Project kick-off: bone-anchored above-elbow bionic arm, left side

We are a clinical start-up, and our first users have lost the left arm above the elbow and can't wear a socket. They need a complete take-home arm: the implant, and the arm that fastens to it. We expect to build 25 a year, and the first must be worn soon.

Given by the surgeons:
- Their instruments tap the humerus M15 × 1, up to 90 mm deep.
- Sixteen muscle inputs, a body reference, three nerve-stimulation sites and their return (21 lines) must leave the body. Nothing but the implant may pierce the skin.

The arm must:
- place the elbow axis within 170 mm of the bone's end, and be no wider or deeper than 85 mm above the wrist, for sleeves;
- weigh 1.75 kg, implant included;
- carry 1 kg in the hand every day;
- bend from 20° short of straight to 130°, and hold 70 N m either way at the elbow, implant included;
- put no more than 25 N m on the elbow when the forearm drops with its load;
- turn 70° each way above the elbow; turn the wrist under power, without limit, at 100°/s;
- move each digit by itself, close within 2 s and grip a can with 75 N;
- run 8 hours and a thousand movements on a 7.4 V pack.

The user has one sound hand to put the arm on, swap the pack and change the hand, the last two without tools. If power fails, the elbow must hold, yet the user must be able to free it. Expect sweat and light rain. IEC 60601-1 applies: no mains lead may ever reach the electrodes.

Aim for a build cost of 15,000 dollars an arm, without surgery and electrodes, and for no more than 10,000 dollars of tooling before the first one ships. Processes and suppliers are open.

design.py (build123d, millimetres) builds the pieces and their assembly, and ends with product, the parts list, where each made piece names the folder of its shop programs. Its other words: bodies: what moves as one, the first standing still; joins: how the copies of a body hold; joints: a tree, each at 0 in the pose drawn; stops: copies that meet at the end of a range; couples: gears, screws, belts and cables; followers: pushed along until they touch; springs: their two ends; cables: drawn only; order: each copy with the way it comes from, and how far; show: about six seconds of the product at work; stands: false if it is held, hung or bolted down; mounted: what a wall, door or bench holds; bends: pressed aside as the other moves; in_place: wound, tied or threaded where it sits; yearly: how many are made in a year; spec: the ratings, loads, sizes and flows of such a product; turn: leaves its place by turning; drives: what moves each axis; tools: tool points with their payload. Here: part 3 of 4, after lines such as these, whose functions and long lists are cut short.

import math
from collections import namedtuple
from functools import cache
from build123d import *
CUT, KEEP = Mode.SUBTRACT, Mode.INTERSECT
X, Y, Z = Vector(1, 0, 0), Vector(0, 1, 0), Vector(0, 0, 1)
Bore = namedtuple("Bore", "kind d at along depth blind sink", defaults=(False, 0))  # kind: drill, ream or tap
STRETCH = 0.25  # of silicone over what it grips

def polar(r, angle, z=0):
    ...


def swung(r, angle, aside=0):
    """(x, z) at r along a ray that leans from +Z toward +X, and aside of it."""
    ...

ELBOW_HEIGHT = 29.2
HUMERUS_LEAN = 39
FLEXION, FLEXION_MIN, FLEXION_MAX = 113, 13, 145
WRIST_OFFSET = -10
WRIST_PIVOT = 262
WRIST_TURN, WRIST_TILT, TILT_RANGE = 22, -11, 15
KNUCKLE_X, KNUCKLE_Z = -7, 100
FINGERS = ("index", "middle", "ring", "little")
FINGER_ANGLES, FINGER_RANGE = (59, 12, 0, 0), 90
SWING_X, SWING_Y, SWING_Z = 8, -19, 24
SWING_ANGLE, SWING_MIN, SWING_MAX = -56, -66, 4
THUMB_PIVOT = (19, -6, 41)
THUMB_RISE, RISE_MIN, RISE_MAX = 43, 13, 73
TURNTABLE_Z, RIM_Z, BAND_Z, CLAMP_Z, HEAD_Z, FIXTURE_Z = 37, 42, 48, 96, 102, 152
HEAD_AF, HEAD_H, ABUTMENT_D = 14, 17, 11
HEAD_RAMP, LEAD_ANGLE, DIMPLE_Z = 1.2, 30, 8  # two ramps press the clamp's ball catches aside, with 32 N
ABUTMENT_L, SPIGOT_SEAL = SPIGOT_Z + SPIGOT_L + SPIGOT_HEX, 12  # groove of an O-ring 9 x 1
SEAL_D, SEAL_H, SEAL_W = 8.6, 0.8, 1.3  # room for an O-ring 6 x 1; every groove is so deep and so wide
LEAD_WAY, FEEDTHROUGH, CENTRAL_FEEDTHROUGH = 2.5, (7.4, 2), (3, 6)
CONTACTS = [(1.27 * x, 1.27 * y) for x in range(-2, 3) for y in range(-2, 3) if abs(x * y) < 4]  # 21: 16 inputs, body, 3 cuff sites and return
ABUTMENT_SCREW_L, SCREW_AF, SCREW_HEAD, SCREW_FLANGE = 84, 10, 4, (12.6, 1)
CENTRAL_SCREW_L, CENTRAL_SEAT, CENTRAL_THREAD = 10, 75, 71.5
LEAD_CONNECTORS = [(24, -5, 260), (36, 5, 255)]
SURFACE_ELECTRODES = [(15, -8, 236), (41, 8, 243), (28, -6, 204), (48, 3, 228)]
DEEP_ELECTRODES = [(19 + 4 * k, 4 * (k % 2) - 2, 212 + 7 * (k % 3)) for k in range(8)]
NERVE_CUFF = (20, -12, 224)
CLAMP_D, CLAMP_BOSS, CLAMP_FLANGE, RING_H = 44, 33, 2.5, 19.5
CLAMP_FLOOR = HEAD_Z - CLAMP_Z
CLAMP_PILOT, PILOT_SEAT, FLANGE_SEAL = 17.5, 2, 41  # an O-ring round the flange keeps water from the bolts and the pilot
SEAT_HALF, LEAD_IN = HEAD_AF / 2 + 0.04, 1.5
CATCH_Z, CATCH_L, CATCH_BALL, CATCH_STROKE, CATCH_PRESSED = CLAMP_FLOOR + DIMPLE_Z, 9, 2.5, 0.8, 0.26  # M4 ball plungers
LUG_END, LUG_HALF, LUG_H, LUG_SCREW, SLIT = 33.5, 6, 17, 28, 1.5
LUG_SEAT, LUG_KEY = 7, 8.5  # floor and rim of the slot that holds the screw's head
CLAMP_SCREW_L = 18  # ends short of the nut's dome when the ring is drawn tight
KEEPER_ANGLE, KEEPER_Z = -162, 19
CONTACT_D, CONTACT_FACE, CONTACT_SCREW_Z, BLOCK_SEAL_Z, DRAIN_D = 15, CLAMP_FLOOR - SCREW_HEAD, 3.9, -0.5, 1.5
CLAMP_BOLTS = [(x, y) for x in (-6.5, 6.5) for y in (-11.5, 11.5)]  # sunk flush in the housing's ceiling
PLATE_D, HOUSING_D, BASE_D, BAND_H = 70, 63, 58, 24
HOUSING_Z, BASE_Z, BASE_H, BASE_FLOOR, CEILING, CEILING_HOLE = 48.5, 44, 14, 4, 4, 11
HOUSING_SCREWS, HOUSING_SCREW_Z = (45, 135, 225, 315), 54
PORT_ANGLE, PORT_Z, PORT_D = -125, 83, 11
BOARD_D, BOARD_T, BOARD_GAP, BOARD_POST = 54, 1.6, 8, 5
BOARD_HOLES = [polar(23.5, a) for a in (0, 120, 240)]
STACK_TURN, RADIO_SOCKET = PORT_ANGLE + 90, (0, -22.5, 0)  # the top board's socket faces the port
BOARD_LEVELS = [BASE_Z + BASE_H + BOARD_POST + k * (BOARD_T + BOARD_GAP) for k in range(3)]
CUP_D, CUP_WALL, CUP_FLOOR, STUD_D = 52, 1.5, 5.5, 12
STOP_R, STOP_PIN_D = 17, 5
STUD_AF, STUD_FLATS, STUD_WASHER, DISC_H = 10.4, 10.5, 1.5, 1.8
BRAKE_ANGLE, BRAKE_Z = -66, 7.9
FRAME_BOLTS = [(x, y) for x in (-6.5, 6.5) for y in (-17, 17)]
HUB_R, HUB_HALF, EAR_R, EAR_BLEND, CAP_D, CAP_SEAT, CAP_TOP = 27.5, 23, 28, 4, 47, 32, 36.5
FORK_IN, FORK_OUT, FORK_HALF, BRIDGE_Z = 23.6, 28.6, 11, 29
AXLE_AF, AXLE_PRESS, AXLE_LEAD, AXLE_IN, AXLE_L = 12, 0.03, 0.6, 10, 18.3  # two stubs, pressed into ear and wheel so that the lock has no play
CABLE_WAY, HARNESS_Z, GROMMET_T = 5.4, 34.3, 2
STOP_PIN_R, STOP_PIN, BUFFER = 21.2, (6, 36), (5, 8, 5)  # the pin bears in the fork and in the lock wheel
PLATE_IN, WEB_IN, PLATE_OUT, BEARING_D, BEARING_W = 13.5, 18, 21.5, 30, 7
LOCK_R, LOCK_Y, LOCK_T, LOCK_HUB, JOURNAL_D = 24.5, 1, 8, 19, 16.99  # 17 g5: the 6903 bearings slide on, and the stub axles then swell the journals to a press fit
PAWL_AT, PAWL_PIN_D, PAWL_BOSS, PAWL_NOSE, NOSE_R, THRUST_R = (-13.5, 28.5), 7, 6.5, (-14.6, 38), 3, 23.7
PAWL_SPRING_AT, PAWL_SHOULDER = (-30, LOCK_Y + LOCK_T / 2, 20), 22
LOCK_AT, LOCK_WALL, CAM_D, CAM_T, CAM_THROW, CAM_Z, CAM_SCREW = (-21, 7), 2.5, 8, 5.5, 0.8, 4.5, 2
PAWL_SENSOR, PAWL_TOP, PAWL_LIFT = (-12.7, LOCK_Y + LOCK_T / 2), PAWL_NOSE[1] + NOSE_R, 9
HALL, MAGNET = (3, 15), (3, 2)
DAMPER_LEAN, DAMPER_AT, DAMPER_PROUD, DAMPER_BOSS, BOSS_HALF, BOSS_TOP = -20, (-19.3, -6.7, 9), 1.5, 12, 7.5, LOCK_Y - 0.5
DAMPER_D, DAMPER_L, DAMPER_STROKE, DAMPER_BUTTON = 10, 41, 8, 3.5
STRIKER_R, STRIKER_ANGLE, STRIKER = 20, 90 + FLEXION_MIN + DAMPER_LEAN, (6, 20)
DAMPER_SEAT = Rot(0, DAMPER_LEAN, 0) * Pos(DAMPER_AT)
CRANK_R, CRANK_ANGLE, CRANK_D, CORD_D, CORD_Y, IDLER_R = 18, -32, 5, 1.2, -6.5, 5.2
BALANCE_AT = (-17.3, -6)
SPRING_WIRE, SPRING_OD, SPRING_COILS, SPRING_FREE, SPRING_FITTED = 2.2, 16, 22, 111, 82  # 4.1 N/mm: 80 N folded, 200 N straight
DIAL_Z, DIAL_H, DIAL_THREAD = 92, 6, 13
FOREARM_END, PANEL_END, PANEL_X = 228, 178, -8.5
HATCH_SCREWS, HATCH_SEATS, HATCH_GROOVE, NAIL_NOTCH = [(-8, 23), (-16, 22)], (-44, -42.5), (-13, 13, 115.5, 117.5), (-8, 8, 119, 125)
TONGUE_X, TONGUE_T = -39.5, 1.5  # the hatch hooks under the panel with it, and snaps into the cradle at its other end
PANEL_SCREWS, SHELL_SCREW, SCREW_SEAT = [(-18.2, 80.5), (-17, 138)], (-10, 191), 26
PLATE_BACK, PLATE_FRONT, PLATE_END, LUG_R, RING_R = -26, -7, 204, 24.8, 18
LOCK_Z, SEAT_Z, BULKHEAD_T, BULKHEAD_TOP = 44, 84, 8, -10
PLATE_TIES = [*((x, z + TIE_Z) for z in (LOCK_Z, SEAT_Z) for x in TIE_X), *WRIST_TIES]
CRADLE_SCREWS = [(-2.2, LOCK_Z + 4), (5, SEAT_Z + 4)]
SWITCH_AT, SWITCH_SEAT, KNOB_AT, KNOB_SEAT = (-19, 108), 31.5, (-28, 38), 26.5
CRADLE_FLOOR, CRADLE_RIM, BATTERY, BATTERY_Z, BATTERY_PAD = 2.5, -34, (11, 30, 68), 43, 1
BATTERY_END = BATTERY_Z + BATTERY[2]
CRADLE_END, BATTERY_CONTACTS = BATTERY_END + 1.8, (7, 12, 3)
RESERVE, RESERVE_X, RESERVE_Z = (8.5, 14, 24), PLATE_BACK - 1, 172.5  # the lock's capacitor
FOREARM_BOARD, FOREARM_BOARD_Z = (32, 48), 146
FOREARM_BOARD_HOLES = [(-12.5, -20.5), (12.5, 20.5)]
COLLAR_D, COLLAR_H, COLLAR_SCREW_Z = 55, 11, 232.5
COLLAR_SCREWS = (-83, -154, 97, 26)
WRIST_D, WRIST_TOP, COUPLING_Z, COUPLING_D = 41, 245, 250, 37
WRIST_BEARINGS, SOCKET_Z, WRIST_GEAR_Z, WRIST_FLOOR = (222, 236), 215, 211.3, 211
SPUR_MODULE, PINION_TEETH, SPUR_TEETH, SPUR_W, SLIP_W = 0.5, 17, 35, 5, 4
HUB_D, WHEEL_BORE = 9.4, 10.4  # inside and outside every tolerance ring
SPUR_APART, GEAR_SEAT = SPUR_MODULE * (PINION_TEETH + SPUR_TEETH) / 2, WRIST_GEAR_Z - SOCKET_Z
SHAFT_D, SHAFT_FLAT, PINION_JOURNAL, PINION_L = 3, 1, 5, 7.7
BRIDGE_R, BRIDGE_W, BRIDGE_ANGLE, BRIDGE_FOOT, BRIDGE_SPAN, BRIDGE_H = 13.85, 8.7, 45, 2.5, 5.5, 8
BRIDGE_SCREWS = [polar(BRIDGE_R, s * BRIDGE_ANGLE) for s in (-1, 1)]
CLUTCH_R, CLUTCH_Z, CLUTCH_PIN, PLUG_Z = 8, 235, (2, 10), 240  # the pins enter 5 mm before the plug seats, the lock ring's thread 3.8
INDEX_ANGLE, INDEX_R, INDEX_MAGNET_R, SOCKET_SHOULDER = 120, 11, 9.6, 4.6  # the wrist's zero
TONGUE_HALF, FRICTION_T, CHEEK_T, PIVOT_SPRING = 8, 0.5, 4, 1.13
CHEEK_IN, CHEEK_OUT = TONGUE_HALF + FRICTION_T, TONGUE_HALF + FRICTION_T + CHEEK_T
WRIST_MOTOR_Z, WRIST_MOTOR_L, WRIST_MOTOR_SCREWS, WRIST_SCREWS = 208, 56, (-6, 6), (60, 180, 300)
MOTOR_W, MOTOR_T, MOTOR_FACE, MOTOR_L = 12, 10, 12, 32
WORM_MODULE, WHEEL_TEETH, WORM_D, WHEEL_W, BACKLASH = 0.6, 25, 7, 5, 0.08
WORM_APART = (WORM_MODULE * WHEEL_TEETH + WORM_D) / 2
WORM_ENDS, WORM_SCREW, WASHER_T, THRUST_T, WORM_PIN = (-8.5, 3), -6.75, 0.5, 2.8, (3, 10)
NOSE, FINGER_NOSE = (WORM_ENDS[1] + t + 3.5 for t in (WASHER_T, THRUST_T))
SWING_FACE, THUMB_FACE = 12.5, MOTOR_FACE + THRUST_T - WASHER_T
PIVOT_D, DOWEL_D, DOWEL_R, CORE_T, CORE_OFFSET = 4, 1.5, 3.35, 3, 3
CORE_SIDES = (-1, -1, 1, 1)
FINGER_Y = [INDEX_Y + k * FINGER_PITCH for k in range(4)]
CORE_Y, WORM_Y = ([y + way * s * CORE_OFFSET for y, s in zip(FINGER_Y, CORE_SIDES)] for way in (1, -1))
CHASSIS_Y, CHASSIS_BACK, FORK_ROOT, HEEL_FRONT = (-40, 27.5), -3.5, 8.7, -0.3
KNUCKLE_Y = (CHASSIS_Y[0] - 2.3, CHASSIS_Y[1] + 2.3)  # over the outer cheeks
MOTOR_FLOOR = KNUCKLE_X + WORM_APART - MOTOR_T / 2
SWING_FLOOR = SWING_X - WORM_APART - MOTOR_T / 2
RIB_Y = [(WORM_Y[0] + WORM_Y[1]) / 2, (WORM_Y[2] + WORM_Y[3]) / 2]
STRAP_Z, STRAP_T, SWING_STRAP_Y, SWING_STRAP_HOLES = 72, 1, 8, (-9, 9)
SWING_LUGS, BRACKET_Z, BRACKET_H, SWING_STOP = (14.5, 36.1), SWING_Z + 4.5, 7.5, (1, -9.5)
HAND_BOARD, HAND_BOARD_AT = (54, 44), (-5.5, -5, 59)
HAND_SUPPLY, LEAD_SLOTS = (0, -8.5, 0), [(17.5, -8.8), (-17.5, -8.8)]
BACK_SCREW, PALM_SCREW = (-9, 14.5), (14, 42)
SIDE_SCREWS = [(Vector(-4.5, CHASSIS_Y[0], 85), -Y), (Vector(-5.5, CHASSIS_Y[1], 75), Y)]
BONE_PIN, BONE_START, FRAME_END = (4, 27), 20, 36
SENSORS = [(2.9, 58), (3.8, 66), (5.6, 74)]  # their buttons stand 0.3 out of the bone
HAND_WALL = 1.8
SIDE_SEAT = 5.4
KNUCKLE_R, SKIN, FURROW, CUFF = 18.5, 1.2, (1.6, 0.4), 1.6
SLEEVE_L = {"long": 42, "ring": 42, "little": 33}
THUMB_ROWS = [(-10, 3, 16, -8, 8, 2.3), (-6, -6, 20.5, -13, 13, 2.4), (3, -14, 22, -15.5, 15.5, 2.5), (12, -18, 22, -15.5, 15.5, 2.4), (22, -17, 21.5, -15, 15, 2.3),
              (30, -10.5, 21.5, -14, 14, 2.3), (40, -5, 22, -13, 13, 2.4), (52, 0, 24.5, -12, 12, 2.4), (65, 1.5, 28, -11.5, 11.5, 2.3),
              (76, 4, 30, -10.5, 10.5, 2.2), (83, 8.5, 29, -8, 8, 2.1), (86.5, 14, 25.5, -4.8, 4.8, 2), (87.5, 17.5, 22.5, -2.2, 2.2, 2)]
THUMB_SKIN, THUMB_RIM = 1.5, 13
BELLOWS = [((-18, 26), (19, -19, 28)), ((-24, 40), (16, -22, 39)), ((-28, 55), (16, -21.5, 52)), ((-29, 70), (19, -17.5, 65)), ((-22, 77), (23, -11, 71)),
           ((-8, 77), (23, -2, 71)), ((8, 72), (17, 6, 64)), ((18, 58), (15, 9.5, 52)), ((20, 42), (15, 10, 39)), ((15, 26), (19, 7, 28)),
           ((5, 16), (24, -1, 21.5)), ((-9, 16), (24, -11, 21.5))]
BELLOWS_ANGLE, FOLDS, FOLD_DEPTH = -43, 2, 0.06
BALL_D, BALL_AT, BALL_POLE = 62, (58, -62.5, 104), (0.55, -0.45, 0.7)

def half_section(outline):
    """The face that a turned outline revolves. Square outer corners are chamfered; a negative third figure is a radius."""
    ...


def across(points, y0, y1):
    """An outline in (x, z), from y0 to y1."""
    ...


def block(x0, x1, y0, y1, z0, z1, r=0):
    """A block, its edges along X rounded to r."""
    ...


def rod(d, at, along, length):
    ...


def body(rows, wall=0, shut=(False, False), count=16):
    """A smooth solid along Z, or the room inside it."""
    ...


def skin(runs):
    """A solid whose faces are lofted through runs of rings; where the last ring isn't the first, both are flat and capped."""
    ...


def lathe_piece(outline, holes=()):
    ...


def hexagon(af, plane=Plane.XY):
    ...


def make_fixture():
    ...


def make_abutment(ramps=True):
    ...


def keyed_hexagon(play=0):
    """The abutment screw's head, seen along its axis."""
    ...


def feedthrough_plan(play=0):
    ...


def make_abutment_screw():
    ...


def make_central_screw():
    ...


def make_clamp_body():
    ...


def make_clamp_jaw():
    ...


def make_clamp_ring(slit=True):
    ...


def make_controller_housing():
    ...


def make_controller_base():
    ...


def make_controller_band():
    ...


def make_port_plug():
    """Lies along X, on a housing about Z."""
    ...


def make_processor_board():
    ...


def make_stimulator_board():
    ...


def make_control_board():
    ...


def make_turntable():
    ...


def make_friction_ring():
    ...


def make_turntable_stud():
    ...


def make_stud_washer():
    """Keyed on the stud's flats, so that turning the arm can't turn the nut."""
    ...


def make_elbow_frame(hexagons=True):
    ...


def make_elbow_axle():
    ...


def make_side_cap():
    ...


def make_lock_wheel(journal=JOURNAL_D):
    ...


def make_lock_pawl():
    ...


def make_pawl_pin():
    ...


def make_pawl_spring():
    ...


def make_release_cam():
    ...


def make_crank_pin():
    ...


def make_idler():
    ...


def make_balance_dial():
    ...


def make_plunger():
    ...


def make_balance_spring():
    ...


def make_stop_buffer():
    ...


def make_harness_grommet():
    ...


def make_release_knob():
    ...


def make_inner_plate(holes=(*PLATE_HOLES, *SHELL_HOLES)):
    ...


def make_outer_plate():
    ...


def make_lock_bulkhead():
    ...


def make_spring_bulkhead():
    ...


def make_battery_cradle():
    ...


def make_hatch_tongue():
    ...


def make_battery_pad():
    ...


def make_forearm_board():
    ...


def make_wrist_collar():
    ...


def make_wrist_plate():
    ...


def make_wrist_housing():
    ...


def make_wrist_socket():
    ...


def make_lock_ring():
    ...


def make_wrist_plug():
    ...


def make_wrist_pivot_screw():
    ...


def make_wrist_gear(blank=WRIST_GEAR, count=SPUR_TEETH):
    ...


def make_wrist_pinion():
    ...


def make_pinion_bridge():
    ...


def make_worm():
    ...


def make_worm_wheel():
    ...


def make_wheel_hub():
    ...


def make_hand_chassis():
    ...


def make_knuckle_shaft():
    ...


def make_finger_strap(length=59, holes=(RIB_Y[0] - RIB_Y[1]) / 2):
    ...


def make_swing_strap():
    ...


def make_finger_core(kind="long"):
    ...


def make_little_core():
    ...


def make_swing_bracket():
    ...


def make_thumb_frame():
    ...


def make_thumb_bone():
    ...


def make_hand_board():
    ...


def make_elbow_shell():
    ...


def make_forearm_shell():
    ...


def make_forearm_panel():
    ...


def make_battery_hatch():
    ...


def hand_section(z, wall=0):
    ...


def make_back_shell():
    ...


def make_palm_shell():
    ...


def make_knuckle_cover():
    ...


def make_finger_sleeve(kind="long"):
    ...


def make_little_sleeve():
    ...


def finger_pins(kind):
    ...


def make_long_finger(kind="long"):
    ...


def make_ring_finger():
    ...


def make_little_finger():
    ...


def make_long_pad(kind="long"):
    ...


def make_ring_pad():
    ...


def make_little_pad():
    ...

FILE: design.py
def core_blade(kind, play=0):
    end = SLEEVE_L[kind] + finger_pins(kind)[1] + 2.6 + play
    return [(-4.5 - play, 0), (4.5 + play, 0), (4.5 + play, 24), (3.6 + play, end, 2), (-1.6 - play, end, 2), (-4.5 - play, 24)]


@cache
def thumb_body(wall=0):
    return body(THUMB_ROWS, wall, (True, True), 30)


def thumb_rim():
    """The plane in which the thumb's cover ends, in the thumb's coordinates."""
    return Plane(THUMB_SEAT.inverse() * Location(Plane.YZ.offset(THUMB_RIM)))


def thumb_slit():
    return block(-20, 11, 4.1, 7.9, -15, 4) + block(-20, 3, -3.5, 4.1, -15, 4) + block(-32, -11, -28, 28, -15, 12)  # for swing bracket, worm wheel and leads


def make_thumb_cover():
    with BuildPart() as cover:
        add(thumb_body())
        add(thumb_body(THUMB_SKIN), mode=CUT)
        split(bisect_by=thumb_rim())
        add(thumb_slit(), mode=CUT)
    return cover.part


def on_palm(y, z, wall):
    """Where a line along the thumb's plane leaves the palm, that far under its face."""
    _, _, front, left, right, n, mid = hand_section(z, wall)
    x = 40
    while True:
        p = Vector(SWING_X, SWING_Y) + polar(x, BELLOWS_ANGLE) + polar(y, BELLOWS_ANGLE + 90)
        if abs((p.X - mid) / (front - mid)) ** n + abs((2 * p.Y - left - right) / (right - left)) ** n < 1 or x < -9:
            return Vector(x, y, z)
        x -= 0.1


@cache
def bellows_rings(wall=0):
    """From the inside of the palm, through its wall and over the folds, to the mouth."""
    middle = Vector(0, THUMB_PIVOT[1], 47)
    out = [(Vector(0, y, z) - middle).normalized() for (y, z), _ in BELLOWS]
    root, foot = ([on_palm(y, z, depth) for (y, z), _ in BELLOWS] for depth in (HAND_WALL, -0.6))
    spans = [Vector(mouth).rotate(Axis.Z, SWING_ANGLE - BELLOWS_ANGLE) - a for a, (_, mouth) in zip(foot, BELLOWS)]
    normals = [span.cross(way.cross(X)).normalized() for span, way in zip(spans, out)]
    rings = [[p + way * (2 * STRETCH - wall) for p, way in zip(root, out)]]
    for k in range(6 * FOLDS + 1):
        t = k / (6 * FOLDS)
        rise = FOLD_DEPTH * (1 - math.cos(2 * math.pi * FOLDS * t))
        rings.append([a + span * t + n * rise * span.length - (n * t + (n + way) / (1 + n.dot(way)) * (1 - t)) * wall for a, span, n, way in zip(foot, spans, normals, out)])
    return rings


def make_thumb_bellows():
    outer, inner = bellows_rings(), bellows_rings(SKIN)
    with BuildPart() as bellows:
        add(skin([outer[:2], outer[1:], [outer[-1], inner[-1]], inner[:0:-1], inner[1::-1], [inner[0], outer[0]]]))
    return bellows.part


# ---- Bought pieces

HEADS = {("ISO4762", 1.6): (3, 1.6), ("ISO4762", 2): (3.8, 2), ("ISO7380", 3): (5.7, 1.65),
         ("ISO7045", 2): (4, 1.6), ("TAPPING", 2.2): (4.2, 1.8), ("ISO10642", 2): (4.48, 0), ("ISO10642", 3): (6.72, 0), ("ISO10642", 4): (8.96, 0), ("ISO7046", 3): (5.6, 0)}


@cache
def make_screw(name):
    """A screw by its standard's name; the underside of a raised head, or the top of a sunk or headless screw, is at z = 0."""
    standard, size = name.split()
    d, length = map(float, size.lstrip("M").split("x"))
    wide, high = HEADS.get((standard, d), (d, 0))
    tip = [(0.4, -length, 0), (d, 0.8 * d - length, 0)] if standard == "TAPPING" else [(d, -length, 0.12 * d)]
    if standard == "ISO4762":
        head = [(d, 0), (wide, 0, 0), (wide, high, 0.08 * d)]
    elif high:
        head = [(d, 0), (wide, 0, 0), (wide, 0.3 * high, 0), (0.85 * wide, 0.7 * high, 0), (0.55 * wide, high, 0)]
    else:
        head = [(d, (d - wide) / 2, 0)] * (wide > d) + [(wide, 0, 0)]
    with BuildPart() as screw:
        revolve(half_section([(0, -length), *tip, *head, (0, high)]), Axis.Z)
        with BuildSketch(Plane.XY.offset(high)):
            if standard in ("ISO7045", "ISO7046", "TAPPING"):
                Rectangle(d, 0.25 * d)
                Rectangle(0.25 * d, d)
            else:
                RegularPolygon(d * (0.4 if standard == "ISO4762" else 0.26), 6, major_radius=False)
        extrude(amount=-max(0.55 * high, 0.35 * d), mode=CUT)
    return screw.part


@cache
def make_dowel(d, length):
    return lathe_piece([(0, 0), (d, 0, 0.1 * d), (d, length, 0.1 * d), (0, length)])


@cache
def make_disc(d, thick):
    return lathe_piece([(0, 0), (d, 0, 0), (d, thick, 0), (0, thick)])


@cache
def make_washer(bore, outside, thick):
    return lathe_piece([(bore, 0, 0), (outside, 0, 0), (outside, thick, 0), (bore, thick, 0)])


def make_clip(groove, outside, thick, mouth=0.8):
    with BuildPart() as clip:
        with BuildSketch():
            Circle(outside / 2)
            Circle(groove / 2, mode=CUT)
            Rectangle(outside, mouth * groove, align=(Align.MIN, Align.CENTER), mode=CUT)
        extrude(amount=thick)
    return clip.part


def make_o_ring(bore):
    with BuildPart() as ring:
        Torus(bore / 2 + 0.5, 0.5)
    return ring.part


def make_hexagon_screw():
    with BuildPart() as screw:
        extrude(hexagon(8), 3.5, Z)
        revolve(half_section([(0, -CLAMP_SCREW_L), (5, -CLAMP_SCREW_L, 0.6), (5, 0, 0), (0, 0)]), Axis.Z)
    return screw.part


def make_catch_body():
    with BuildPart() as catch:
        revolve(half_section([(0, -CATCH_L), (4, -CATCH_L), (4, 0), (2.46, 0, 0), (2.46, -0.15, 0), (CATCH_BALL + 0.1, -0.15), (CATCH_BALL + 0.1, -5.5), (0, -5.5)]), Axis.Z)
        add(block(-3, 3, -0.3, 0.3, -CATCH_L, 0.7 - CATCH_L), mode=CUT)
    return catch.part


def make_catch_ball():
    with BuildPart() as ball:
        with Locations(Z * (CATCH_STROKE - CATCH_BALL / 2)):
            Sphere(CATCH_BALL / 2)
    return ball.part


def make_damper_body():
    with BuildPart() as damper:
        revolve(half_section([(3.05, 0, 0), (DAMPER_D, 0, 0.6), (DAMPER_D, DAMPER_L - 4, 0.6), (8.6, DAMPER_L - 4), (8.6, DAMPER_L), (0, DAMPER_L),
                              (0, DAMPER_STROKE + 6), (6.1, DAMPER_STROKE + 6), (6.1, 3), (3.05, 3, 0)]), Axis.Z)
        add(block(-5, 5, -0.6, 0.6, DAMPER_L - 1.5, DAMPER_L), mode=CUT)
    return damper.part


def make_damper_rod():
    button = -DAMPER_STROKE - DAMPER_BUTTON
    return lathe_piece([(0, button), (8, button), (8, -DAMPER_STROKE), (3, -DAMPER_STROKE), (3, 3), (6, 3), (6, 5.5), (0, 5.5)])


def make_dome_nut():
    with BuildPart() as nut:
        extrude(hexagon(8), 4, Z)
        revolve(half_section([(0, 4), (7.6, 4, 0), (7.6, 10, -3.7), (0, 10)]), Axis.Z)
        add(rod(5, Z * 0, Z, 7), mode=CUT)
    return nut.part


def make_thin_nut(d, af, high):
    with BuildPart() as nut:
        extrude(hexagon(af), high, Z)
        revolve(half_section([(d, 0, 0), (1.17 * af, 0, 0.2 * high), (1.17 * af, high, 0.2 * high), (d, high, 0)]), Axis.Z, mode=KEEP)
    return nut.part


def make_disc_spring(bore, outside, thick, pressed):
    return lathe_piece([(bore, pressed - thick, 0), (outside, 0, 0), (outside, thick, 0), (bore, pressed, 0)])


def make_standoff(height):
    with BuildPart() as post:
        extrude(hexagon(3.5), height, Z)
        add(rod(2, Z * 0, -Z, 4))
        add(rod(2, Z * height, -Z, 3.5), mode=CUT)
    return post.part


def make_gear_motor():
    """N20: the gearbox's face on z = 0, 12 wide along Y."""
    with BuildPart() as motor:
        add([block(-MOTOR_T / 2, MOTOR_T / 2, -MOTOR_W / 2, MOTOR_W / 2, z0, z1) for z0, z1 in ((-1.5, 0), (-9, -8))])
        add([rod(2, (s * 3.9, s * 4.9, -1), -Z, 7.5) for s in (-1, 1)])
        add([rod(5.8, (1.8, -1.8, -8.2), Z, 3.2), rod(4, Z * 0, Z, 0.8)])
        add([rod(d, (0, y, 1), -Z, 3) for d, y in ((1.6, -4.5), (3.06, 0), (1.6, 4.5))], mode=CUT)
        with BuildSketch(Plane.XY.offset(-9)):
            Circle(MOTOR_W / 2)
            Rectangle(MOTOR_T, MOTOR_W + 1, mode=KEEP)
        extrude(amount=-15)
        add(rod(5, Z * -24, -Z, 2))
        add([block(-MOTOR_T / 2, MOTOR_T / 2, -MOTOR_W / 2, MOTOR_W / 2, -27, -26), rod(9, Z * -27, -Z, MOTOR_L - 27)])
    return motor.part


def make_motor_shaft(length=10):
    with BuildPart() as shaft:
        add([rod(SHAFT_D, Z * -4.5, Z, length + 4.5), rod(7, Z * -4.5, Z, 2.8)])
        add(block(-2, 2, SHAFT_FLAT, 2, 2, length), mode=CUT)
    return shaft.part


def make_wrist_motor():
    return lathe_piece([(0, -WRIST_MOTOR_L), (14, -WRIST_MOTOR_L), (14, 5 - WRIST_MOTOR_L), (16, 5 - WRIST_MOTOR_L),
                        (16, 0), (6, 0), (6, 1.5), (3.06, 1.5, 0), (3.06, -1.6, 0), (7.2, -1.6), (7.2, -4.6), (0, -4.6)],
                       [Bore("drill", 2, Y * y, -Z, 4) for y in WRIST_MOTOR_SCREWS])


def make_slip_ring_stator():
    return lathe_piece([(3.2, -18, 0), (5, -18), (5, 2), (8, 2, 0), (8, 12, 0), (0, 12), (0, 0), (3.2, 0)])


def make_slip_ring_rotor():
    return lathe_piece([(5.1, 0, 0), (12.5, 0), (12.5, 17), (4, 17), (4, 24, 0.8), (0, 24), (0, 12.1), (8.1, 12.1), (8.1, 1.9), (5.1, 1.9, 0)])


def make_coaxial_bush():
    return lathe_piece([(4.05, 0), (10.9, 0), (10.9, 9), (0, 9), (0, 6.5), (4.05, 6.5)])


def make_feedthrough():
    with BuildPart() as feedthrough:
        extrude(feedthrough_plan(), FEEDTHROUGH[1], Z)
    return feedthrough.part

def make_contact_block():
    """Its cup takes the abutment screw's keyed hexagon: the fitter turns it to suit, once, and locks it with the set screw."""
    d, root, well, shelf, rim = CONTACT_D - 0.06, CONTACT_D - 2 * SEAL_H, CONTACT_FACE - SEAL_H, CONTACT_FACE - 0.1, CLAMP_FLOOR - SCREW_FLANGE[1] - 0.1
    grooves = [p for z in (BLOCK_SEAL_Z, CONTACT_FACE) for p in ((d, z - SEAL_W / 2, 0), (root, z - SEAL_W / 2), (root, z + SEAL_W / 2), (d, z + SEAL_W / 2, 0))]
    with BuildPart() as contacts:
        revolve(half_section([(0, -CEILING), (CEILING_HOLE - 0.4, -CEILING), (CEILING_HOLE - 0.4, -PILOT_SEAT), (d, -PILOT_SEAT), *grooves, (d, rim), (0, rim)]), Axis.Z)
        extrude(Pos(0, 0, shelf) * keyed_hexagon(0.05), rim, Z, mode=CUT)
        extrude(Pos(0, 0, rim - 0.8) * keyed_hexagon(0.05), 0.8, Z, taper=-LEAD_ANGLE, mode=CUT)
        add([rod(9.5, Z * well, Z, SEAL_H), block(-1.5, 1.5, -d, d, shelf, CONTACT_FACE + SEAL_W / 2)], mode=CUT)
        add([rod(0.5, (x, y, well), Z, SEAL_H) for x, y in CONTACTS])
    return contacts.part


def make_lead_plug():
    return lathe_piece([(0, -6), (LEAD_WAY - 0.1, -6), (LEAD_WAY - 0.1, 29, 0.6), (0, 29)])


def make_lead_socket():
    return lathe_piece([(0, -4), (LEAD_WAY - 0.1, -4), (LEAD_WAY - 0.1, 0), (4.6, 0), (4.6, 27), (LEAD_WAY - 0.05, 27), (LEAD_WAY - 0.05, 1), (0, 1)])


def make_battery():
    with BuildPart() as pack:
        Box(*BATTERY, align=(Align.MAX, Align.CENTER, Align.MIN))
        fillet(pack.edges().filter_by(Axis.Z), 2)
    return pack.part


def make_lock_reserve():
    with BuildPart() as reserve:
        Box(*RESERVE, align=(Align.MAX, Align.CENTER, Align.MIN))
        fillet(reserve.edges().filter_by(Axis.Y), 4)
    return reserve.part


def make_power_switch():
    return lathe_piece([(0, -6), (10, -6), (10, 0), (12, 0), (12, 1.5), (8, 1.5), (8, 3, -0.8), (0, 3)])


def make_battery_contacts():
    """Three sprung blades, drawn pressed, with a ramp for the battery's edge."""
    high, wide, deep = BATTERY_CONTACTS
    with BuildPart() as contacts:
        add(block(-high, 0, -wide / 2, wide / 2, 0.8, 0.8 + deep))
        add([across([(-6.5, 0.8), (-4, 0), (-3.2, 0), (-2, 0.8)], y - 1.2, y + 1.2) for y in (-4, 0, 4)])
    return contacts.part


def make_lead_connector():
    return lathe_piece([(0, 0), (3, 0, -0.7), (3, 11), (4.5, 11, -0.6), (4.5, 14, -1), (0, 14)])


def make_force_sensor():
    return lathe_piece([(0, 0), (6, 0, 0), (6, 0.6, 0), (2, 0.6), (2, 1.2, 0), (0, 1.2)])


def make_ball():
    with BuildPart() as ball:
        Sphere(BALL_D / 2)
        Torus(BALL_D / 2, 0.25, mode=CUT)  # mould seam
    return ball.part


# ---- Places of the links

ELBOW = Pos(0, 0, ELBOW_HEIGHT)
UPPER = ELBOW * Rot(0, HUMERUS_LEAN, 0)
FORE = UPPER * Rot(0, FLEXION - 180, 0)
WRIST = FORE * Pos(WRIST_OFFSET, 0, 0)
SOCKET = WRIST * Rot(0, 0, WRIST_TURN)
HAND = SOCKET * Pos(0, 0, WRIST_PIVOT) * Rot(0, WRIST_TILT, 0)
DIGITS = [HAND * Pos(KNUCKLE_X, y, KNUCKLE_Z) * Rot(0, angle, 0) for y, angle in zip(FINGER_Y, FINGER_ANGLES)]
SWING_SEAT = Pos(SWING_X, SWING_Y, 0) * Rot(0, 0, SWING_ANGLE)
THUMB_SEAT = Pos(THUMB_PIVOT) * Rot(0, 90 - THUMB_RISE, 0)
BELLOWS_SEAT = Pos(SWING_X, SWING_Y, 0) * Rot(0, 0, BELLOWS_ANGLE)
SWING_DRIVE = Location(Plane((SWING_X, SWING_Y, SWING_Z), -X, -Y))
SWING = HAND * SWING_SEAT
THUMB = SWING * THUMB_SEAT
KINDS = ("long", "long", "ring", "little")

# The six worm drives: frame, angle of the wheel in it, and the side of the wheel's hub
DRIVEN = (*FINGERS, "thumb swing", "thumb")
DRIVES = [*(HAND * Pos(KNUCKLE_X, y, KNUCKLE_Z) for y in WORM_Y), HAND * SWING_DRIVE, THUMB * Rot(180, 0, 0)]
WHEEL_ANGLES, HUB_SIDES = (*FINGER_ANGLES, -SWING_ANGLE, 90 - THUMB_RISE), (*CORE_SIDES, -1, -1)
WHEELS = [drive * Rot(0, angle, 0) * Rot(-90 * side, 0, 0) for drive, angle, side in zip(DRIVES, WHEEL_ANGLES, HUB_SIDES)]
MOTOR_FACES = (*(MOTOR_FACE for _ in FINGERS), SWING_FACE, THUMB_FACE)
WORM_SEATS = [drive * Pos(WORM_APART, 0, 0) for drive in DRIVES]
WORMS = [seat * Rot(0, 0, WHEEL_TEETH * angle) for seat, angle in zip(WORM_SEATS, WHEEL_ANGLES)]

CLAMP, RING = UPPER * Pos(0, 0, CLAMP_Z), UPPER * Pos(0, 0, CLAMP_Z + CLAMP_FLANGE)
CATCHES = [CLAMP * Pos(0, s * SEAT_HALF, CATCH_Z) * Rot(s * 90, 0, 0) for s in (1, -1)]
TABLE, STACK = UPPER * Pos(0, 0, TURNTABLE_Z), [UPPER * Pos(0, 0, z) * Rot(0, 0, STACK_TURN) for z in BOARD_LEVELS]
LOCK = FORE * Pos(*LOCK_AT, LOCK_Z + LOCK_WALL) * Rot(180, 0, 0)
RELEASE = LOCK * Rot(0, 0, 90)
PAWL = FORE * Pos(PAWL_AT[0], 0, PAWL_AT[1]) * Location(Plane.ZX)
PAWL_SPRING = FORE * Pos(PAWL_SPRING_AT)
LOCK_AXIS = UPPER * Location(Plane.ZX)
BALANCE = FORE * Pos(*BALANCE_AT, DIAL_Z)
DAMPER = FORE * DAMPER_SEAT * Pos(0, 0, -DAMPER_PROUD)
WRIST_MOTOR = WRIST * Pos(SPUR_APART, 0, WRIST_MOTOR_Z)
PINION = WRIST_MOTOR * Rot(0, 0, -WRIST_TURN * SPUR_TEETH / PINION_TEETH)
FOREARM_PCB = FORE * Location(Plane((PLATE_BACK - CRADLE_FLOOR - 1.5, 0, FOREARM_BOARD_Z), -Y, -X))
HAND_PCB = HAND * Location(Plane(HAND_BOARD_AT, -Y, -X))


def seat(at, up):
    return Location(Plane(Vector(at), z_dir=up))


def spot(place, *at):
    return [round(v, 4) for v in (place * Pos(*at)).position]


def way(place, direction):
    return [round(v, 6) for v in ((place * Pos(direction)).position - place.position).normalized()]


if __name__ == "__main__":
    worm, wheel, motor, shaft, cap, buffer = make_worm(), make_worm_wheel(), make_gear_motor(), make_motor_shaft(), make_side_cap(), make_stop_buffer()
    axle, hub, core, finger, pad, sleeve = make_elbow_axle(), make_wheel_hub(), make_finger_core(), make_long_finger(), make_long_pad(), make_finger_sleeve()
    core_seats = [digit * Pos(0, side * CORE_OFFSET + CORE_T / 2, 0) * Rot(90, 0, 0) for digit, side in zip(DIGITS, CORE_SIDES)]
    sides = [Rot(s * 90, 0, 0) for s in (1, -1)]
    assembly = Compound(children=[
        UPPER * Pos(0, 0, FIXTURE_Z) * make_fixture(),  # Fixture-1
        UPPER * Pos(0, 0, HEAD_Z) * make_abutment(),  # Abutment-1
        UPPER * Pos(0, 0, HEAD_Z) * make_abutment_screw(),  # Abutment screw-1
        UPPER * seat(Z * (FIXTURE_Z + CENTRAL_SEAT), -Z) * make_central_screw(),  # Central screw-1
        *[UPPER * Pos(0, 0, z) * make_o_ring(6) for z in (HEAD_Z + SEAL_H / 2, FIXTURE_Z + CENTRAL_SEAT - SEAL_H / 2)],  # Implant seal
        UPPER * Pos(0, 0, FIXTURE_Z + SPIGOT_SEAL) * make_o_ring(9),  # Spigot seal-1
        UPPER * Pos(0, 0, HEAD_Z - SCREW_HEAD) * make_feedthrough(),  # Feedthrough-1
        UPPER * Pos(0, 0, FIXTURE_Z + CENTRAL_SEAT - 2) * make_disc(*CENTRAL_FEEDTHROUGH),  # Central feedthrough-1
        UPPER * Pos(0, 0, HEAD_Z + ABUTMENT_SCREW_L) * make_lead_plug(),  # Lead plug-1
        UPPER * seat(Z * (FIXTURE_Z + CENTRAL_SEAT - CENTRAL_SCREW_L), -Z) * make_lead_socket(),  # Lead socket-1
        *[UPPER * Pos(at) * make_lead_connector() for at in LEAD_CONNECTORS],  # Lead connector
        *[UPPER * seat(at, Y) * Pos(0, 0, -0.5) * make_dowel(4, 1) for at in SURFACE_ELECTRODES],  # Surface electrode
        *[UPPER * seat(at, -Z) * make_dowel(1.3, 5) for at in DEEP_ELECTRODES],  # Deep electrode
        UPPER * seat(NERVE_CUFF, -Z) * make_washer(3, 4.5, 8),  # Nerve cuff-1
        CLAMP * make_clamp_body(),  # Clamp body-1
        CLAMP * make_contact_block(),  # Contact block-1
        CLAMP * Pos(0, 0, CONTACT_FACE - SEAL_H / 2) * make_o_ring(7.5),  # Contact seal-1
        CLAMP * Pos(0, 0, BLOCK_SEAL_Z) * make_o_ring(13),  # Block seal-1
        CLAMP * Pos(0, 0, SEAL_H / 2) * make_o_ring(FLANGE_SEAL),  # Flange seal-1
        CLAMP * seat((-CONTACT_D / 2 - 7.97, 0, CONTACT_SCREW_Z), -X) * make_screw("ISO4026 M2.5x8"),  # Contact screw-1
        *[place * make_catch_body() for place in CATCHES],  # Catch body
        *[place * Pos(0, 0, -CATCH_PRESSED) * make_catch_ball() for place in CATCHES],  # Catch ball
        CLAMP * seat((HEAD_AF / 2, 0, CATCH_Z), X) * make_clamp_jaw(),  # Clamp jaw-1
        RING * make_clamp_ring(),  # Clamp ring-1
        RING * Location(Plane((LUG_SCREW, LUG_SEAT, LUG_H / 2), X, Y)) * make_hexagon_screw(),  # Clamp screw-1
        RING * seat((LUG_SCREW, -LUG_HALF, LUG_H / 2), -Y) * make_washer(5.3, 10, 1),  # Clamp washer-1
        RING * seat((LUG_SCREW, -LUG_HALF - 1, LUG_H / 2), -Y) * make_dome_nut(),  # Clamp nut-1
        CLAMP * seat(polar(CLAMP_D / 2, KEEPER_ANGLE, KEEPER_Z), polar(1, KEEPER_ANGLE)) * make_screw("ISO4762 M2x10"),  # Keeper screw-1
        *[CLAMP * seat((x, y, 0.22 - CEILING), -Z) * make_screw("ISO10642 M4x12") for x, y in CLAMP_BOLTS],  # Clamp bolt
        UPPER * Pos(0, 0, HOUSING_Z) * make_controller_housing(),  # Controller housing-1
        UPPER * Pos(0, 0, BASE_Z) * make_controller_base(),  # Controller base-1
        UPPER * Pos(0, 0, BAND_Z) * make_controller_band(),  # Controller band-1
        UPPER * Pos(0, 0, PORT_Z) * Rot(0, 0, PORT_ANGLE) * make_port_plug(),  # Port plug-1
        *[UPPER * seat(polar(HOUSING_D / 2 - 0.04, a, HOUSING_SCREW_Z), polar(1, a)) * make_screw("ISO10642 M3x8") for a in HOUSING_SCREWS],  # Housing screw
        STACK[2] * make_control_board(),  # Control board-1
        STACK[1] * make_processor_board(),  # Processor board-1
        STACK[0] * make_stimulator_board(),  # Stimulator board-1
        *[STACK[0] * Pos(p - Z * BOARD_POST) * make_standoff(BOARD_POST) for p in BOARD_HOLES],  # Short standoff
        *[level * Pos(p + Z * BOARD_T) * make_standoff(BOARD_GAP) for level in STACK[:2] for p in BOARD_HOLES],  # Long standoff
        *[STACK[2] * Pos(p + Z * BOARD_T) * make_screw("ISO7045 M2x4") for p in BOARD_HOLES],  # Stack screw
        TABLE * make_turntable(),  # Turntable-1
        TABLE * make_turntable_stud(),  # Turntable stud-1
        TABLE * Pos(0, 0, CUP_FLOOR) * make_friction_ring(),  # Friction ring-1
        TABLE * Pos(STOP_R, 0, 0) * make_dowel(STOP_PIN_D, 10),  # Turn stop pin-1
        TABLE * seat(polar(CUP_D / 2 + 7.95, BRAKE_ANGLE, BRAKE_Z), polar(1, BRAKE_ANGLE)) * make_screw("ISO4026 M3x8"),  # Friction screw-1
        UPPER * Pos(0, 0, BASE_Z + BASE_FLOOR) * make_stud_washer(),  # Stud washer-1
        UPPER * Pos(0, 0, BASE_Z + BASE_FLOOR + STUD_WASHER) * make_disc_spring(12.2, 25, 1.5, DISC_H),  # Disc spring-1
        UPPER * Pos(0, 0, BASE_Z + BASE_FLOOR + STUD_WASHER + DISC_H) * make_thin_nut(STUD_D, 18, 6),  # Stud nut-1
        *[TABLE * Pos(x, y, CUP_FLOOR - 0.22) * make_screw("ISO10642 M4x12") for x, y in FRAME_BOLTS],  # Frame bolt
        UPPER * make_elbow_frame(),  # Elbow frame-1
        *[UPPER * Pos(0, y, HARNESS_Z) * Location(Plane.ZX) * make_harness_grommet() for y in (8, 17)],  # Harness grommet
        UPPER * make_elbow_shell(),  # Elbow shell-1
        *[LOCK_AXIS * Rot(flip, 0, 0) * Pos(0, 0, -AXLE_IN - AXLE_L) * axle for flip in (0, 180)],  # Elbow axle
        LOCK_AXIS * make_lock_wheel(),  # Lock wheel-1
        LOCK_AXIS * Pos(polar(CRANK_R, CRANK_ANGLE)) * make_crank_pin(),  # Crank pin-1
        LOCK_AXIS * seat(polar(STRIKER_R, STRIKER_ANGLE, LOCK_Y + LOCK_T), -Z) * make_dowel(*STRIKER),  # Striker pin-1
        *[UPPER * side * Pos(0, 0, CAP_SEAT) * cap for side in sides],  # Side cap
        UPPER * seat((0, -FORK_OUT, STOP_PIN_R), Y) * make_dowel(*STOP_PIN),  # Elbow stop pin-1
        *[ELBOW * side * Pos(0, 0, PLATE_IN) * make_washer(17, 21.2, BEARING_W) for side in sides],  # Elbow bearing inner
        *[ELBOW * side * Pos(0, 0, PLATE_IN) * make_washer(21.3, BEARING_D, BEARING_W) for side in sides],  # Elbow bearing outer
        FORE * make_inner_plate(),  # Inner plate-1
        FORE * make_outer_plate(),  # Outer plate-1
        DAMPER * make_damper_body(),  # Damper body-1
        DAMPER * make_damper_rod(),  # Damper rod-1
        *[FORE * Rot(0, 180 - flexion, 0) * Location(Plane((s * STOP_PIN[0] / 2, -(PLATE_IN + PLATE_OUT) / 2, STOP_PIN_R - 0.2), Z, X * s)) * buffer
          for flexion, s in ((FLEXION_MIN, 1), (FLEXION_MAX, -1))],  # Stop buffer
        FORE * make_lock_pawl(),  # Lock pawl-1
        PAWL * make_pawl_pin(),  # Pawl pin-1
        PAWL * make_idler(),  # Idler-1
        PAWL_SPRING * make_pawl_spring(),  # Pawl spring-1
        FORE * Pos(PAWL_NOSE[0], PAWL_SENSOR[1], PAWL_TOP - MAGNET[1]) * make_disc(*MAGNET),  # Magnet-1
        FORE * Pos(*PAWL_SENSOR, PAWL_TOP + 1) * make_dowel(*HALL),  # Hall sensor-1
        FORE * Pos(0, 0, LOCK_Z) * make_lock_bulkhead(),  # Lock bulkhead-1
        FORE * Pos(0, 0, SEAT_Z) * make_spring_bulkhead(),  # Spring bulkhead-1
        *[FORE * seat((x, s * (PLATE_OUT - 0.04), z), Y * s) * make_screw("ISO10642 M3x8") for s in (1, -1) for x, z in PLATE_TIES],  # Plate screw
        LOCK * motor,  # Lock motor-1
        RELEASE * shaft,  # Lock motor shaft-1
        *[LOCK * Pos(0, y, LOCK_WALL) * make_screw("ISO4762 M1.6x4") for y in (-4.5, 4.5)],  # Lock motor screw
        RELEASE * Pos(0, CAM_THROW, CAM_Z) * make_release_cam(),  # Release cam-1
        RELEASE * seat((0, 4, CAM_Z + CAM_SCREW), Y) * make_screw("ISO4026 M2x3"),  # Cam screw-1
        FORE * seat((KNOB_AT[0], KNOB_SEAT, KNOB_AT[1]), Y) * make_release_knob(),  # Release knob-1
        BALANCE * make_balance_dial(),  # Balance dial-1
        BALANCE * Pos(0, 0, DIAL_H) * make_balance_spring(),  # Balance spring-1
        BALANCE * Pos(0, 0, DIAL_H + SPRING_FITTED) * make_plunger(),  # Plunger-1
        FORE * make_battery_cradle(),  # Battery cradle-1
        *[FORE * seat((PLATE_BACK - CRADLE_FLOOR + 0.04, y, z), -X) * make_screw("ISO10642 M3x8") for y, z in CRADLE_SCREWS],  # Cradle screw
        FORE * Location(Plane((PLATE_BACK - CRADLE_FLOOR, 0, BATTERY_Z + BATTERY[2] / 2), -Y, -X)) * make_battery_pad(),  # Battery pad-1
        FORE * Pos(PLATE_BACK - CRADLE_FLOOR - BATTERY_PAD, 0, BATTERY_Z) * make_battery(),  # Battery-1
        FORE * Pos(RESERVE_X, 0, RESERVE_Z) * make_lock_reserve(),  # Lock reserve-1
        FOREARM_PCB * make_forearm_board(),  # Forearm board-1
        *[FOREARM_PCB * Pos(x, y, BOARD_T) * make_screw("TAPPING 2.2x6.5") for x, y in FOREARM_BOARD_HOLES],  # Board screw
        FORE * seat((SWITCH_AT[0], SWITCH_SEAT, SWITCH_AT[1]), Y) * make_power_switch(),  # Power switch-1
        FORE * Pos(PLATE_BACK - CRADLE_FLOOR, 0, BATTERY_END) * make_battery_contacts(),  # Battery contacts-1
        FORE * seat((SWITCH_AT[0], SWITCH_SEAT - 3, SWITCH_AT[1]), -Y) * make_thin_nut(10, 12, 2),  # Panel nut-1
        FORE * make_forearm_shell(),  # Forearm shell-1
        FORE * make_forearm_panel(),  # Forearm panel-1
        FORE * make_battery_hatch(),  # Battery hatch-1
        *[FORE * seat((x, SCREW_SEAT, z), Y) * make_screw("ISO7380 M3x8") for x, z in (SHELL_SCREW, *PANEL_SCREWS)],  # Shell screw
        *[FORE * seat((x, y, z), -X) * make_screw("ISO7045 M2x6") for x, (y, z) in zip(HATCH_SEATS, HATCH_SCREWS)],  # Hatch screw
        FORE * Location(Plane.YZ.offset(TONGUE_X)) * make_hatch_tongue(),  # Hatch tongue-1
        WRIST * Pos(0, 0, FOREARM_END) * make_wrist_collar(),  # Wrist collar-1
        *[WRIST * seat(polar(COLLAR_D / 2 - 0.3, a, COLLAR_SCREW_Z), polar(1, a)) * make_screw("ISO7046 M3x10") for a in COLLAR_SCREWS],  # Collar screw
        WRIST * Pos(0, 0, PLATE_END) * make_wrist_plate(),  # Wrist plate-1
        WRIST * Pos(0, 0, PLATE_END) * make_wrist_housing(),  # Wrist housing-1
        *[WRIST * seat(polar(WRIST_D / 2, a, PLATE_END + 3.5), polar(1, a)) * make_screw("ISO7380 M3x6") for a in WRIST_SCREWS],  # Wrist screw
        WRIST_MOTOR * make_wrist_motor(),  # Wrist motor-1
        PINION * make_motor_shaft(11),  # Wrist motor shaft-1
        *[WRIST_MOTOR * Pos(0, y, 3) * make_screw("ISO10642 M2x6") for y in WRIST_MOTOR_SCREWS],  # Wrist motor screw
        PINION * Pos(0, 0, WRIST_GEAR_Z - WRIST_MOTOR_Z) * make_wrist_pinion(),  # Wrist pinion-1
        WRIST * Pos(0, 0, WRIST_FLOOR) * make_pinion_bridge(),  # Pinion bridge-1
        *[WRIST * Pos(p + Z * (WRIST_FLOOR + BRIDGE_FOOT)) * make_screw("ISO7045 M2x6") for p in BRIDGE_SCREWS],  # Bridge screw
        SOCKET * Pos(0, 0, WRIST_GEAR_Z + 0.2) * make_washer(HUB_D - 0.04, WHEEL_BORE + 0.04, SLIP_W),  # Wrist tolerance ring-1
        SOCKET * Pos(0, 0, WRIST_GEAR_Z) * make_wrist_gear(),  # Wrist gear-1
        SOCKET * Pos(0, 0, SOCKET_Z) * make_wrist_socket(),  # Wrist socket-1
        *[SOCKET * Pos(0, 0, z) * make_washer(25, 28.8, 7) for z in WRIST_BEARINGS],  # Wrist bearing inner
        *[WRIST * Pos(0, 0, z) * make_washer(28.9, 37, 7) for z in WRIST_BEARINGS],  # Wrist bearing outer
        SOCKET * Pos(0, 0, WRIST_BEARINGS[0] - 1.2) * make_clip(23.9, 29, 1.2, 0.1),  # Wrist circlip-1
        WRIST * Pos(0, 0, WRIST_BEARINGS[0]) * make_slip_ring_stator(),  # Slip ring stator-1
        SOCKET * Pos(0, 0, WRIST_BEARINGS[0]) * make_slip_ring_rotor(),  # Slip ring rotor-1
        *[SOCKET * Pos(polar(CLUTCH_R, a, CLUTCH_Z)) * make_dowel(*CLUTCH_PIN) for a in (0, 180)],  # Clutch pin
        SOCKET * Pos(polar(INDEX_MAGNET_R, INDEX_ANGLE, SOCKET_Z + SOCKET_SHOULDER)) * make_disc(*MAGNET),  # Magnet-2
        WRIST * Pos(polar(INDEX_R, INDEX_ANGLE, PLATE_END)) * make_dowel(*HALL),  # Hall sensor-2
        SOCKET * Pos(0, 0, COUPLING_Z) * make_lock_ring(),  # Lock ring-1
        SOCKET * Pos(0, 0, PLUG_Z) * make_wrist_plug(),  # Wrist plug-1
        SOCKET * Pos(0, 0, PLUG_Z) * make_coaxial_bush(),  # Coaxial bush-1
        HAND * make_hand_chassis(),  # Hand chassis-1
        HAND * seat(Y * -(CHEEK_OUT + PIVOT_SPRING), -Y) * make_wrist_pivot_screw(),  # Wrist pivot screw-1
        HAND * seat(Y * -CHEEK_OUT, -Y) * make_disc_spring(4.3, 9, 1, PIVOT_SPRING),  # Pivot spring-1
        *[HAND * side * Pos(0, 0, TONGUE_HALF) * make_washer(4.1, 9, FRICTION_T) for side in sides],  # Friction washer
        *[place * Pos(0, 0, -face) * motor for place, face in zip(WORM_SEATS, MOTOR_FACES)],  # Digit motor
        *[place * Pos(0, 0, -face) * shaft for place, face in zip(WORMS, MOTOR_FACES)],  # Digit motor shaft
        *[place * worm for place in WORMS],  # Worm
        *[place * seat((0, 3, WORM_SCREW), Y) * make_screw("ISO4026 M2x2") for place in WORMS],  # Worm screw
        *[place * Pos(0, 0, WORM_ENDS[0] - WASHER_T - 0.05) * make_washer(3.1, 6, WASHER_T) for place in WORM_SEATS[:4]],  # Thrust washer
        *[place * Pos(0, 0, WORM_ENDS[1] + 0.05) * make_washer(3.1, 6, WASHER_T) for place in WORM_SEATS[4:]],  # Thrust washer
        *[place * Pos(0, 0, WORM_ENDS[1] + 0.05) * make_washer(3.05, 6, THRUST_T) for place in WORM_SEATS[:4]],  # Thrust bearing
        *[place * Pos(0, 0, WORM_ENDS[0] - THRUST_T - 0.05) * make_washer(3.05, 6, THRUST_T) for place in WORM_SEATS[4:]],  # Thrust bearing
        *[place * Pos(0, 0, FINGER_NOSE - WORM_PIN[1] - (k > 3)) * make_dowel(*WORM_PIN) for k, place in enumerate(WORM_SEATS)],  # Worm pin
        *[place * wheel for place in WHEELS],  # Worm wheel
        *[place * hub for place in WHEELS],  # Wheel hub
        *[place * Pos(0, 0, -WHEEL_W / 2) * make_washer(HUB_D - 0.04, WHEEL_BORE + 0.04, WHEEL_W) for place in WHEELS],  # Tolerance ring
        *[place * Pos(0, s * DOWEL_R, -WHEEL_W / 2) * make_dowel(DOWEL_D, 10) for s in (-1, 1) for place in WHEELS],  # Wheel dowel
        HAND * seat((KNUCKLE_X, KNUCKLE_Y[0], KNUCKLE_Z), Y) * make_knuckle_shaft(),  # Knuckle shaft-1
        *[HAND * Pos(KNUCKLE_X, y, KNUCKLE_Z) * Rot(-90, 0, 0) * make_clip(3.2, 7, 0.6) for y in (KNUCKLE_Y[0] - 0.7, KNUCKLE_Y[1] + 0.1)],  # Knuckle clip
        HAND * Location(Plane((MOTOR_FLOOR + MOTOR_T, sum(RIB_Y) / 2, STRAP_Z), Y, X)) * make_finger_strap(),  # Finger strap-1
        HAND * Location(Plane((SWING_FLOOR + MOTOR_T, SWING_STRAP_Y, SWING_Z), Z, X)) * make_swing_strap(),  # Swing strap-1
        *[HAND * seat((MOTOR_FLOOR + MOTOR_T + STRAP_T, y, STRAP_Z), X) * make_screw("ISO7045 M2x6") for y in RIB_Y],  # Strap screw
        *[HAND * seat((SWING_FLOOR + MOTOR_T + STRAP_T, SWING_STRAP_Y, SWING_Z + z), X) * make_screw("ISO7045 M2x6") for z in SWING_STRAP_HOLES],  # Strap screw
        *[place * core for place in core_seats[:3]],  # Finger core
        core_seats[3] * make_little_core(),  # Little core-1
        *[place * finger for place in DIGITS[:2]],  # Long finger
        DIGITS[2] * make_ring_finger(),  # Ring finger-1
        DIGITS[3] * make_little_finger(),  # Little finger-1
        *[place * pad for place in DIGITS[:2]],  # Long pad
        DIGITS[2] * make_ring_pad(),  # Ring pad-1
        DIGITS[3] * make_little_pad(),  # Little pad-1
        *[place * sleeve for place in DIGITS[:3]],  # Finger sleeve
        DIGITS[3] * make_little_sleeve(),  # Little sleeve-1

        *[place * seat((1, -8, SLEEVE_L[kind] + finger_pins(kind)[k]), Y) * make_dowel(2, 16) for k in (0, 1) for place, kind in zip(DIGITS, KINDS)],  # Finger pin
        SWING * make_swing_bracket(),  # Swing bracket-1
        SWING * Pos(0, 0, SWING_LUGS[0]) * make_dowel(PIVOT_D, 26),  # Swing pin-1
        SWING * Pos(0, 0, SWING_LUGS[0] + 4) * make_washer(4.1, 8, 2.5),  # Swing spacer-1
        THUMB * make_thumb_frame(),  # Thumb frame-1
        THUMB * seat(Y * -7.5, Y) * make_dowel(PIVOT_D, 18),  # Thumb pin-1
        THUMB * make_thumb_bone(),  # Thumb bone-1
        THUMB * seat((BONE_PIN[0], -12, BONE_PIN[1]), Y) * make_dowel(2, 24),  # Bone pin-1
        *[THUMB * seat((x, 0, z), -X) * make_force_sensor() for x, z in SENSORS],  # Force sensor
        THUMB * make_thumb_cover(),  # Thumb cover-1
        HAND * BELLOWS_SEAT * make_thumb_bellows(),  # Thumb bellows-1
        HAND * make_knuckle_cover(),  # Knuckle cover-1
        HAND_PCB * make_hand_board(),  # Hand board-1
        HAND * make_back_shell(),  # Back shell-1
        HAND * make_palm_shell(),  # Palm shell-1
        *[HAND * seat((MOTOR_FLOOR, y, HAND_BOARD_AT[2]), X) * make_screw("TAPPING 2.2x13") for y in RIB_Y],  # Back screw
        HAND * seat((HEEL_FRONT, *BACK_SCREW), X) * make_screw("TAPPING 2.2x16"),  # Heel screw-1
        *[HAND * seat(at + out * SIDE_SEAT, out) * make_screw("ISO7045 M2x10") for at, out in SIDE_SCREWS],  # Side screw
        HAND * seat((MOTOR_FLOOR + 3, *PALM_SCREW), X) * make_screw("ISO7045 M2x6"),  # Palm screw-1
        seat(spot(HAND, *BALL_AT), BALL_POLE) * make_ball(),  # Ball-1
    ])


def made(material, finish, *names, **more):
    return {name: {"folder": name.lower().replace(" ", "_"), "material": material, "finish": finish, **more} for name in names}


def bought(what, *names, **more):
    return {name: {"bought": what, **more} for name in names}


def thread(male, d, pitch, z0, z1, x=0, y=0):
    return {"male": male, "d": d, "pitch": pitch, "from": [x, y, z0], "to": [x, y, z1]}


def copies(name, *numbers):
    """Copies 1 to n, or first to last."""
    return [f"{name}-{k}" for k in range(numbers[0] if len(numbers) > 1 else 1, numbers[-1] + 1)]


def ones(*names):
    return [f"{name}-1" for name in names]


def put(what, place=None, direction=None, travel=30):
    step = {"put": [what if what[0] == "@" or what[-1].isdigit() else f"{what}-1"] if isinstance(what, str) else what}
    return step | ({"from": way(place, direction), "travel": travel} if place else {})


def put_by(what, place, *moves):
    return put(what) | {"path": [[v * Vector(move).length for v in way(place, Vector(move))] for move in moves]}


def group(name, *steps):
    return {"group": name, "steps": list(steps)}


def hinge(name, on, place, axis, ends=None, **more):
    return {"name": name, "type": "hinge", "on": on, "moves": name, "at": spot(place), "axis": way(place, axis), **({"range": ends} if ends else {}), **more}


def cable(d, colour, *stops):
    return {"d": d, "finish": colour, "through": [[on, spot(place, *at), way(place, Vector(heading))] for on, place, at, heading in stops]}


def run(on, place, *stops):
    return [(on, place, at, heading) for at, heading in stops]


def plugged(on, board, socket, under=False, high=5, pin=0):
    """The last bend of a lead, into its socket, or into one side of it."""
    up = -Z if under else Z
    foot = Vector(*socket[:2], 0 if under else BOARD_T) + polar(3.75 * pin, socket[2])
    return run(on, board, (foot + up * high, -up), (foot, -up))


def through_slot(k, socket, aside):
    """A digit's lead, through chassis and hand board."""
    x, y = LEAD_SLOTS[k]
    return [*run("hand", HAND_PCB, ((x + aside, y, -5), Z), ((x + aside, y, 4), Z)), *plugged("hand", HAND_PCB, socket)]


def from_side(on, board, socket, aside=0):
    """The end of a lead, into a socket that lies flat."""
    mouth = board * Pos(*socket[:2], BOARD_T + 1.8) * Rot(0, 0, socket[2])
    return run(on, mouth, ((aside, -4, 0), Y), ((aside, 0, 0), Y))


def from_contacts(level, socket, r):
    """From the contact block, in a loop under the ceiling that lets the housing lie aside while it is plugged, and down outside the stack."""
    rim, down = BOARD_D / 2 + 1.5, CLAMP_Z - BOARD_LEVELS[2]
    angle = math.degrees(math.acos(socket[0] / rim))
    loop = [(polar(r, a, down - CEILING - 2), polar(1, a + 90)) for a in (255, 310, 365, 410)]
    return [*run("upper arm", STACK[2], (polar(r - 16.5, 215, down - CEILING), -Z), (polar(r - 10, 215, down - CEILING - 3), polar(1, 215)), *loop, (polar(rim, angle, 2), -Z)),
            *run("upper arm", STACK[level], (polar(rim, angle, BOARD_GAP), -Z)), *from_side("upper arm", STACK[level], socket)]


def round_edge(level, socket):
    """From a board of the stack, round its edge, to the next."""
    edge = Vector(*socket[:2]).normalized() * (BOARD_D / 2 + 1.5) + Z * (BOARD_T + BOARD_GAP + 1)
    return [*run("upper arm", STACK[level], ((*socket[:2], BOARD_T), Z), (edge, Z)), *plugged("upper arm", STACK[level + 1], socket)]


def round_hub(r, angle):
    """A point of the harness between lock wheel and inner plate."""
    (x, z), (dx, dz) = swung(r, angle), swung(1, angle + 90)
    return (x, (LOCK_Y + LOCK_T + PLATE_IN) / 2, z), (dx, 0, dz)


def on_cord(at, heading, along=0, aside=0):
    (x, z), (dx, dz) = swung(along, heading, aside), swung(1, heading)
    return (at[0] + x, CORD_Y, at[1] + z), (dx, 0, dz)


def drive_steps(k, side):
    n, place, (_, behind, ahead, _) = k + 1, WORM_SEATS[k], motor_parts(k)
    return [group(f"{DRIVEN[k]} drive", put([f"Digit motor-{n}", f"Digit motor shaft-{n}"]), put(behind, place, Z, 12), put(f"Worm-{n}", place, Z, 12),
                  put(f"Worm screw-{n}", WORMS[k], Y, 6)),
            put(f"@{DRIVEN[k]} drive", place, X * side), put(ahead, place, X * side), put(f"Worm pin-{n}", place, Z, 14)]


def wheel_steps(k):
    hub, *dowels, ring, wheel = wheel_parts(k)
    return [group(f"{DRIVEN[k]} wheel", put(hub), put(ring, WHEELS[k], -Z, 12), put(wheel, WHEELS[k], -Z, 12)),
            put(f"@{DRIVEN[k]} wheel", WHEELS[k], -Z, 12), put(dowels, WHEELS[k], -Z, 12)]


def wheel_parts(k):
    return [f"Wheel hub-{k + 1}", f"Wheel dowel-{k + 1}", f"Wheel dowel-{k + 7}", f"Tolerance ring-{k + 1}", f"Worm wheel-{k + 1}"]


def motor_parts(k):
    washer, bearing = f"Thrust washer-{k + 1}", f"Thrust bearing-{k + 1}"
    return [f"Digit motor-{k + 1}", *((washer, bearing) if k < 4 else (bearing, washer)), f"Worm pin-{k + 1}"]


CORES, TIPS = [*copies("Finger core", 3), "Little core-1"], [*copies("Long finger", 2), "Ring finger-1", "Little finger-1"]
PADS, SLEEVES = [*copies("Long pad", 2), "Ring pad-1", "Little pad-1"], [*copies("Finger sleeve", 3), "Little sleeve-1"]
IMPLANTED = [*copies("Lead connector", 2), *copies("Surface electrode", 4), *copies("Deep electrode", 8), "Nerve cuff-1"]
DIGIT_MOTOR = "micro metal gear motor N20 high power, 150:1, 3 to 9 V, 260 rpm at 7.4 V, 0.14 N m at 1 A, capped encoder"
LOCK_MOTOR = "N20 gear motor 150:1 for 3 to 9 V, 260 rpm at 7.4 V, 0.14 N m at 1 A, with encoder"
WRIST_GEAR_MOTOR = "planetary gear motor 16 mm, 6 V, 40 rpm, 0.4 N m, 0.8 A, gearhead 0.6 N m briefly, encoder, power-off brake"
BALL_CATCH = "ball plunger M4 x 9, stainless, heavy spring, 12 to 18 N"
SHOCK_ABSORBER = "miniature hydraulic shock absorber M10 x 1, 8 mm stroke, 10 J, hard grade, steel button"
SLIP_RING = "capsule slip ring 12.5 mm with coaxial plug, 4 ways, 6 A"
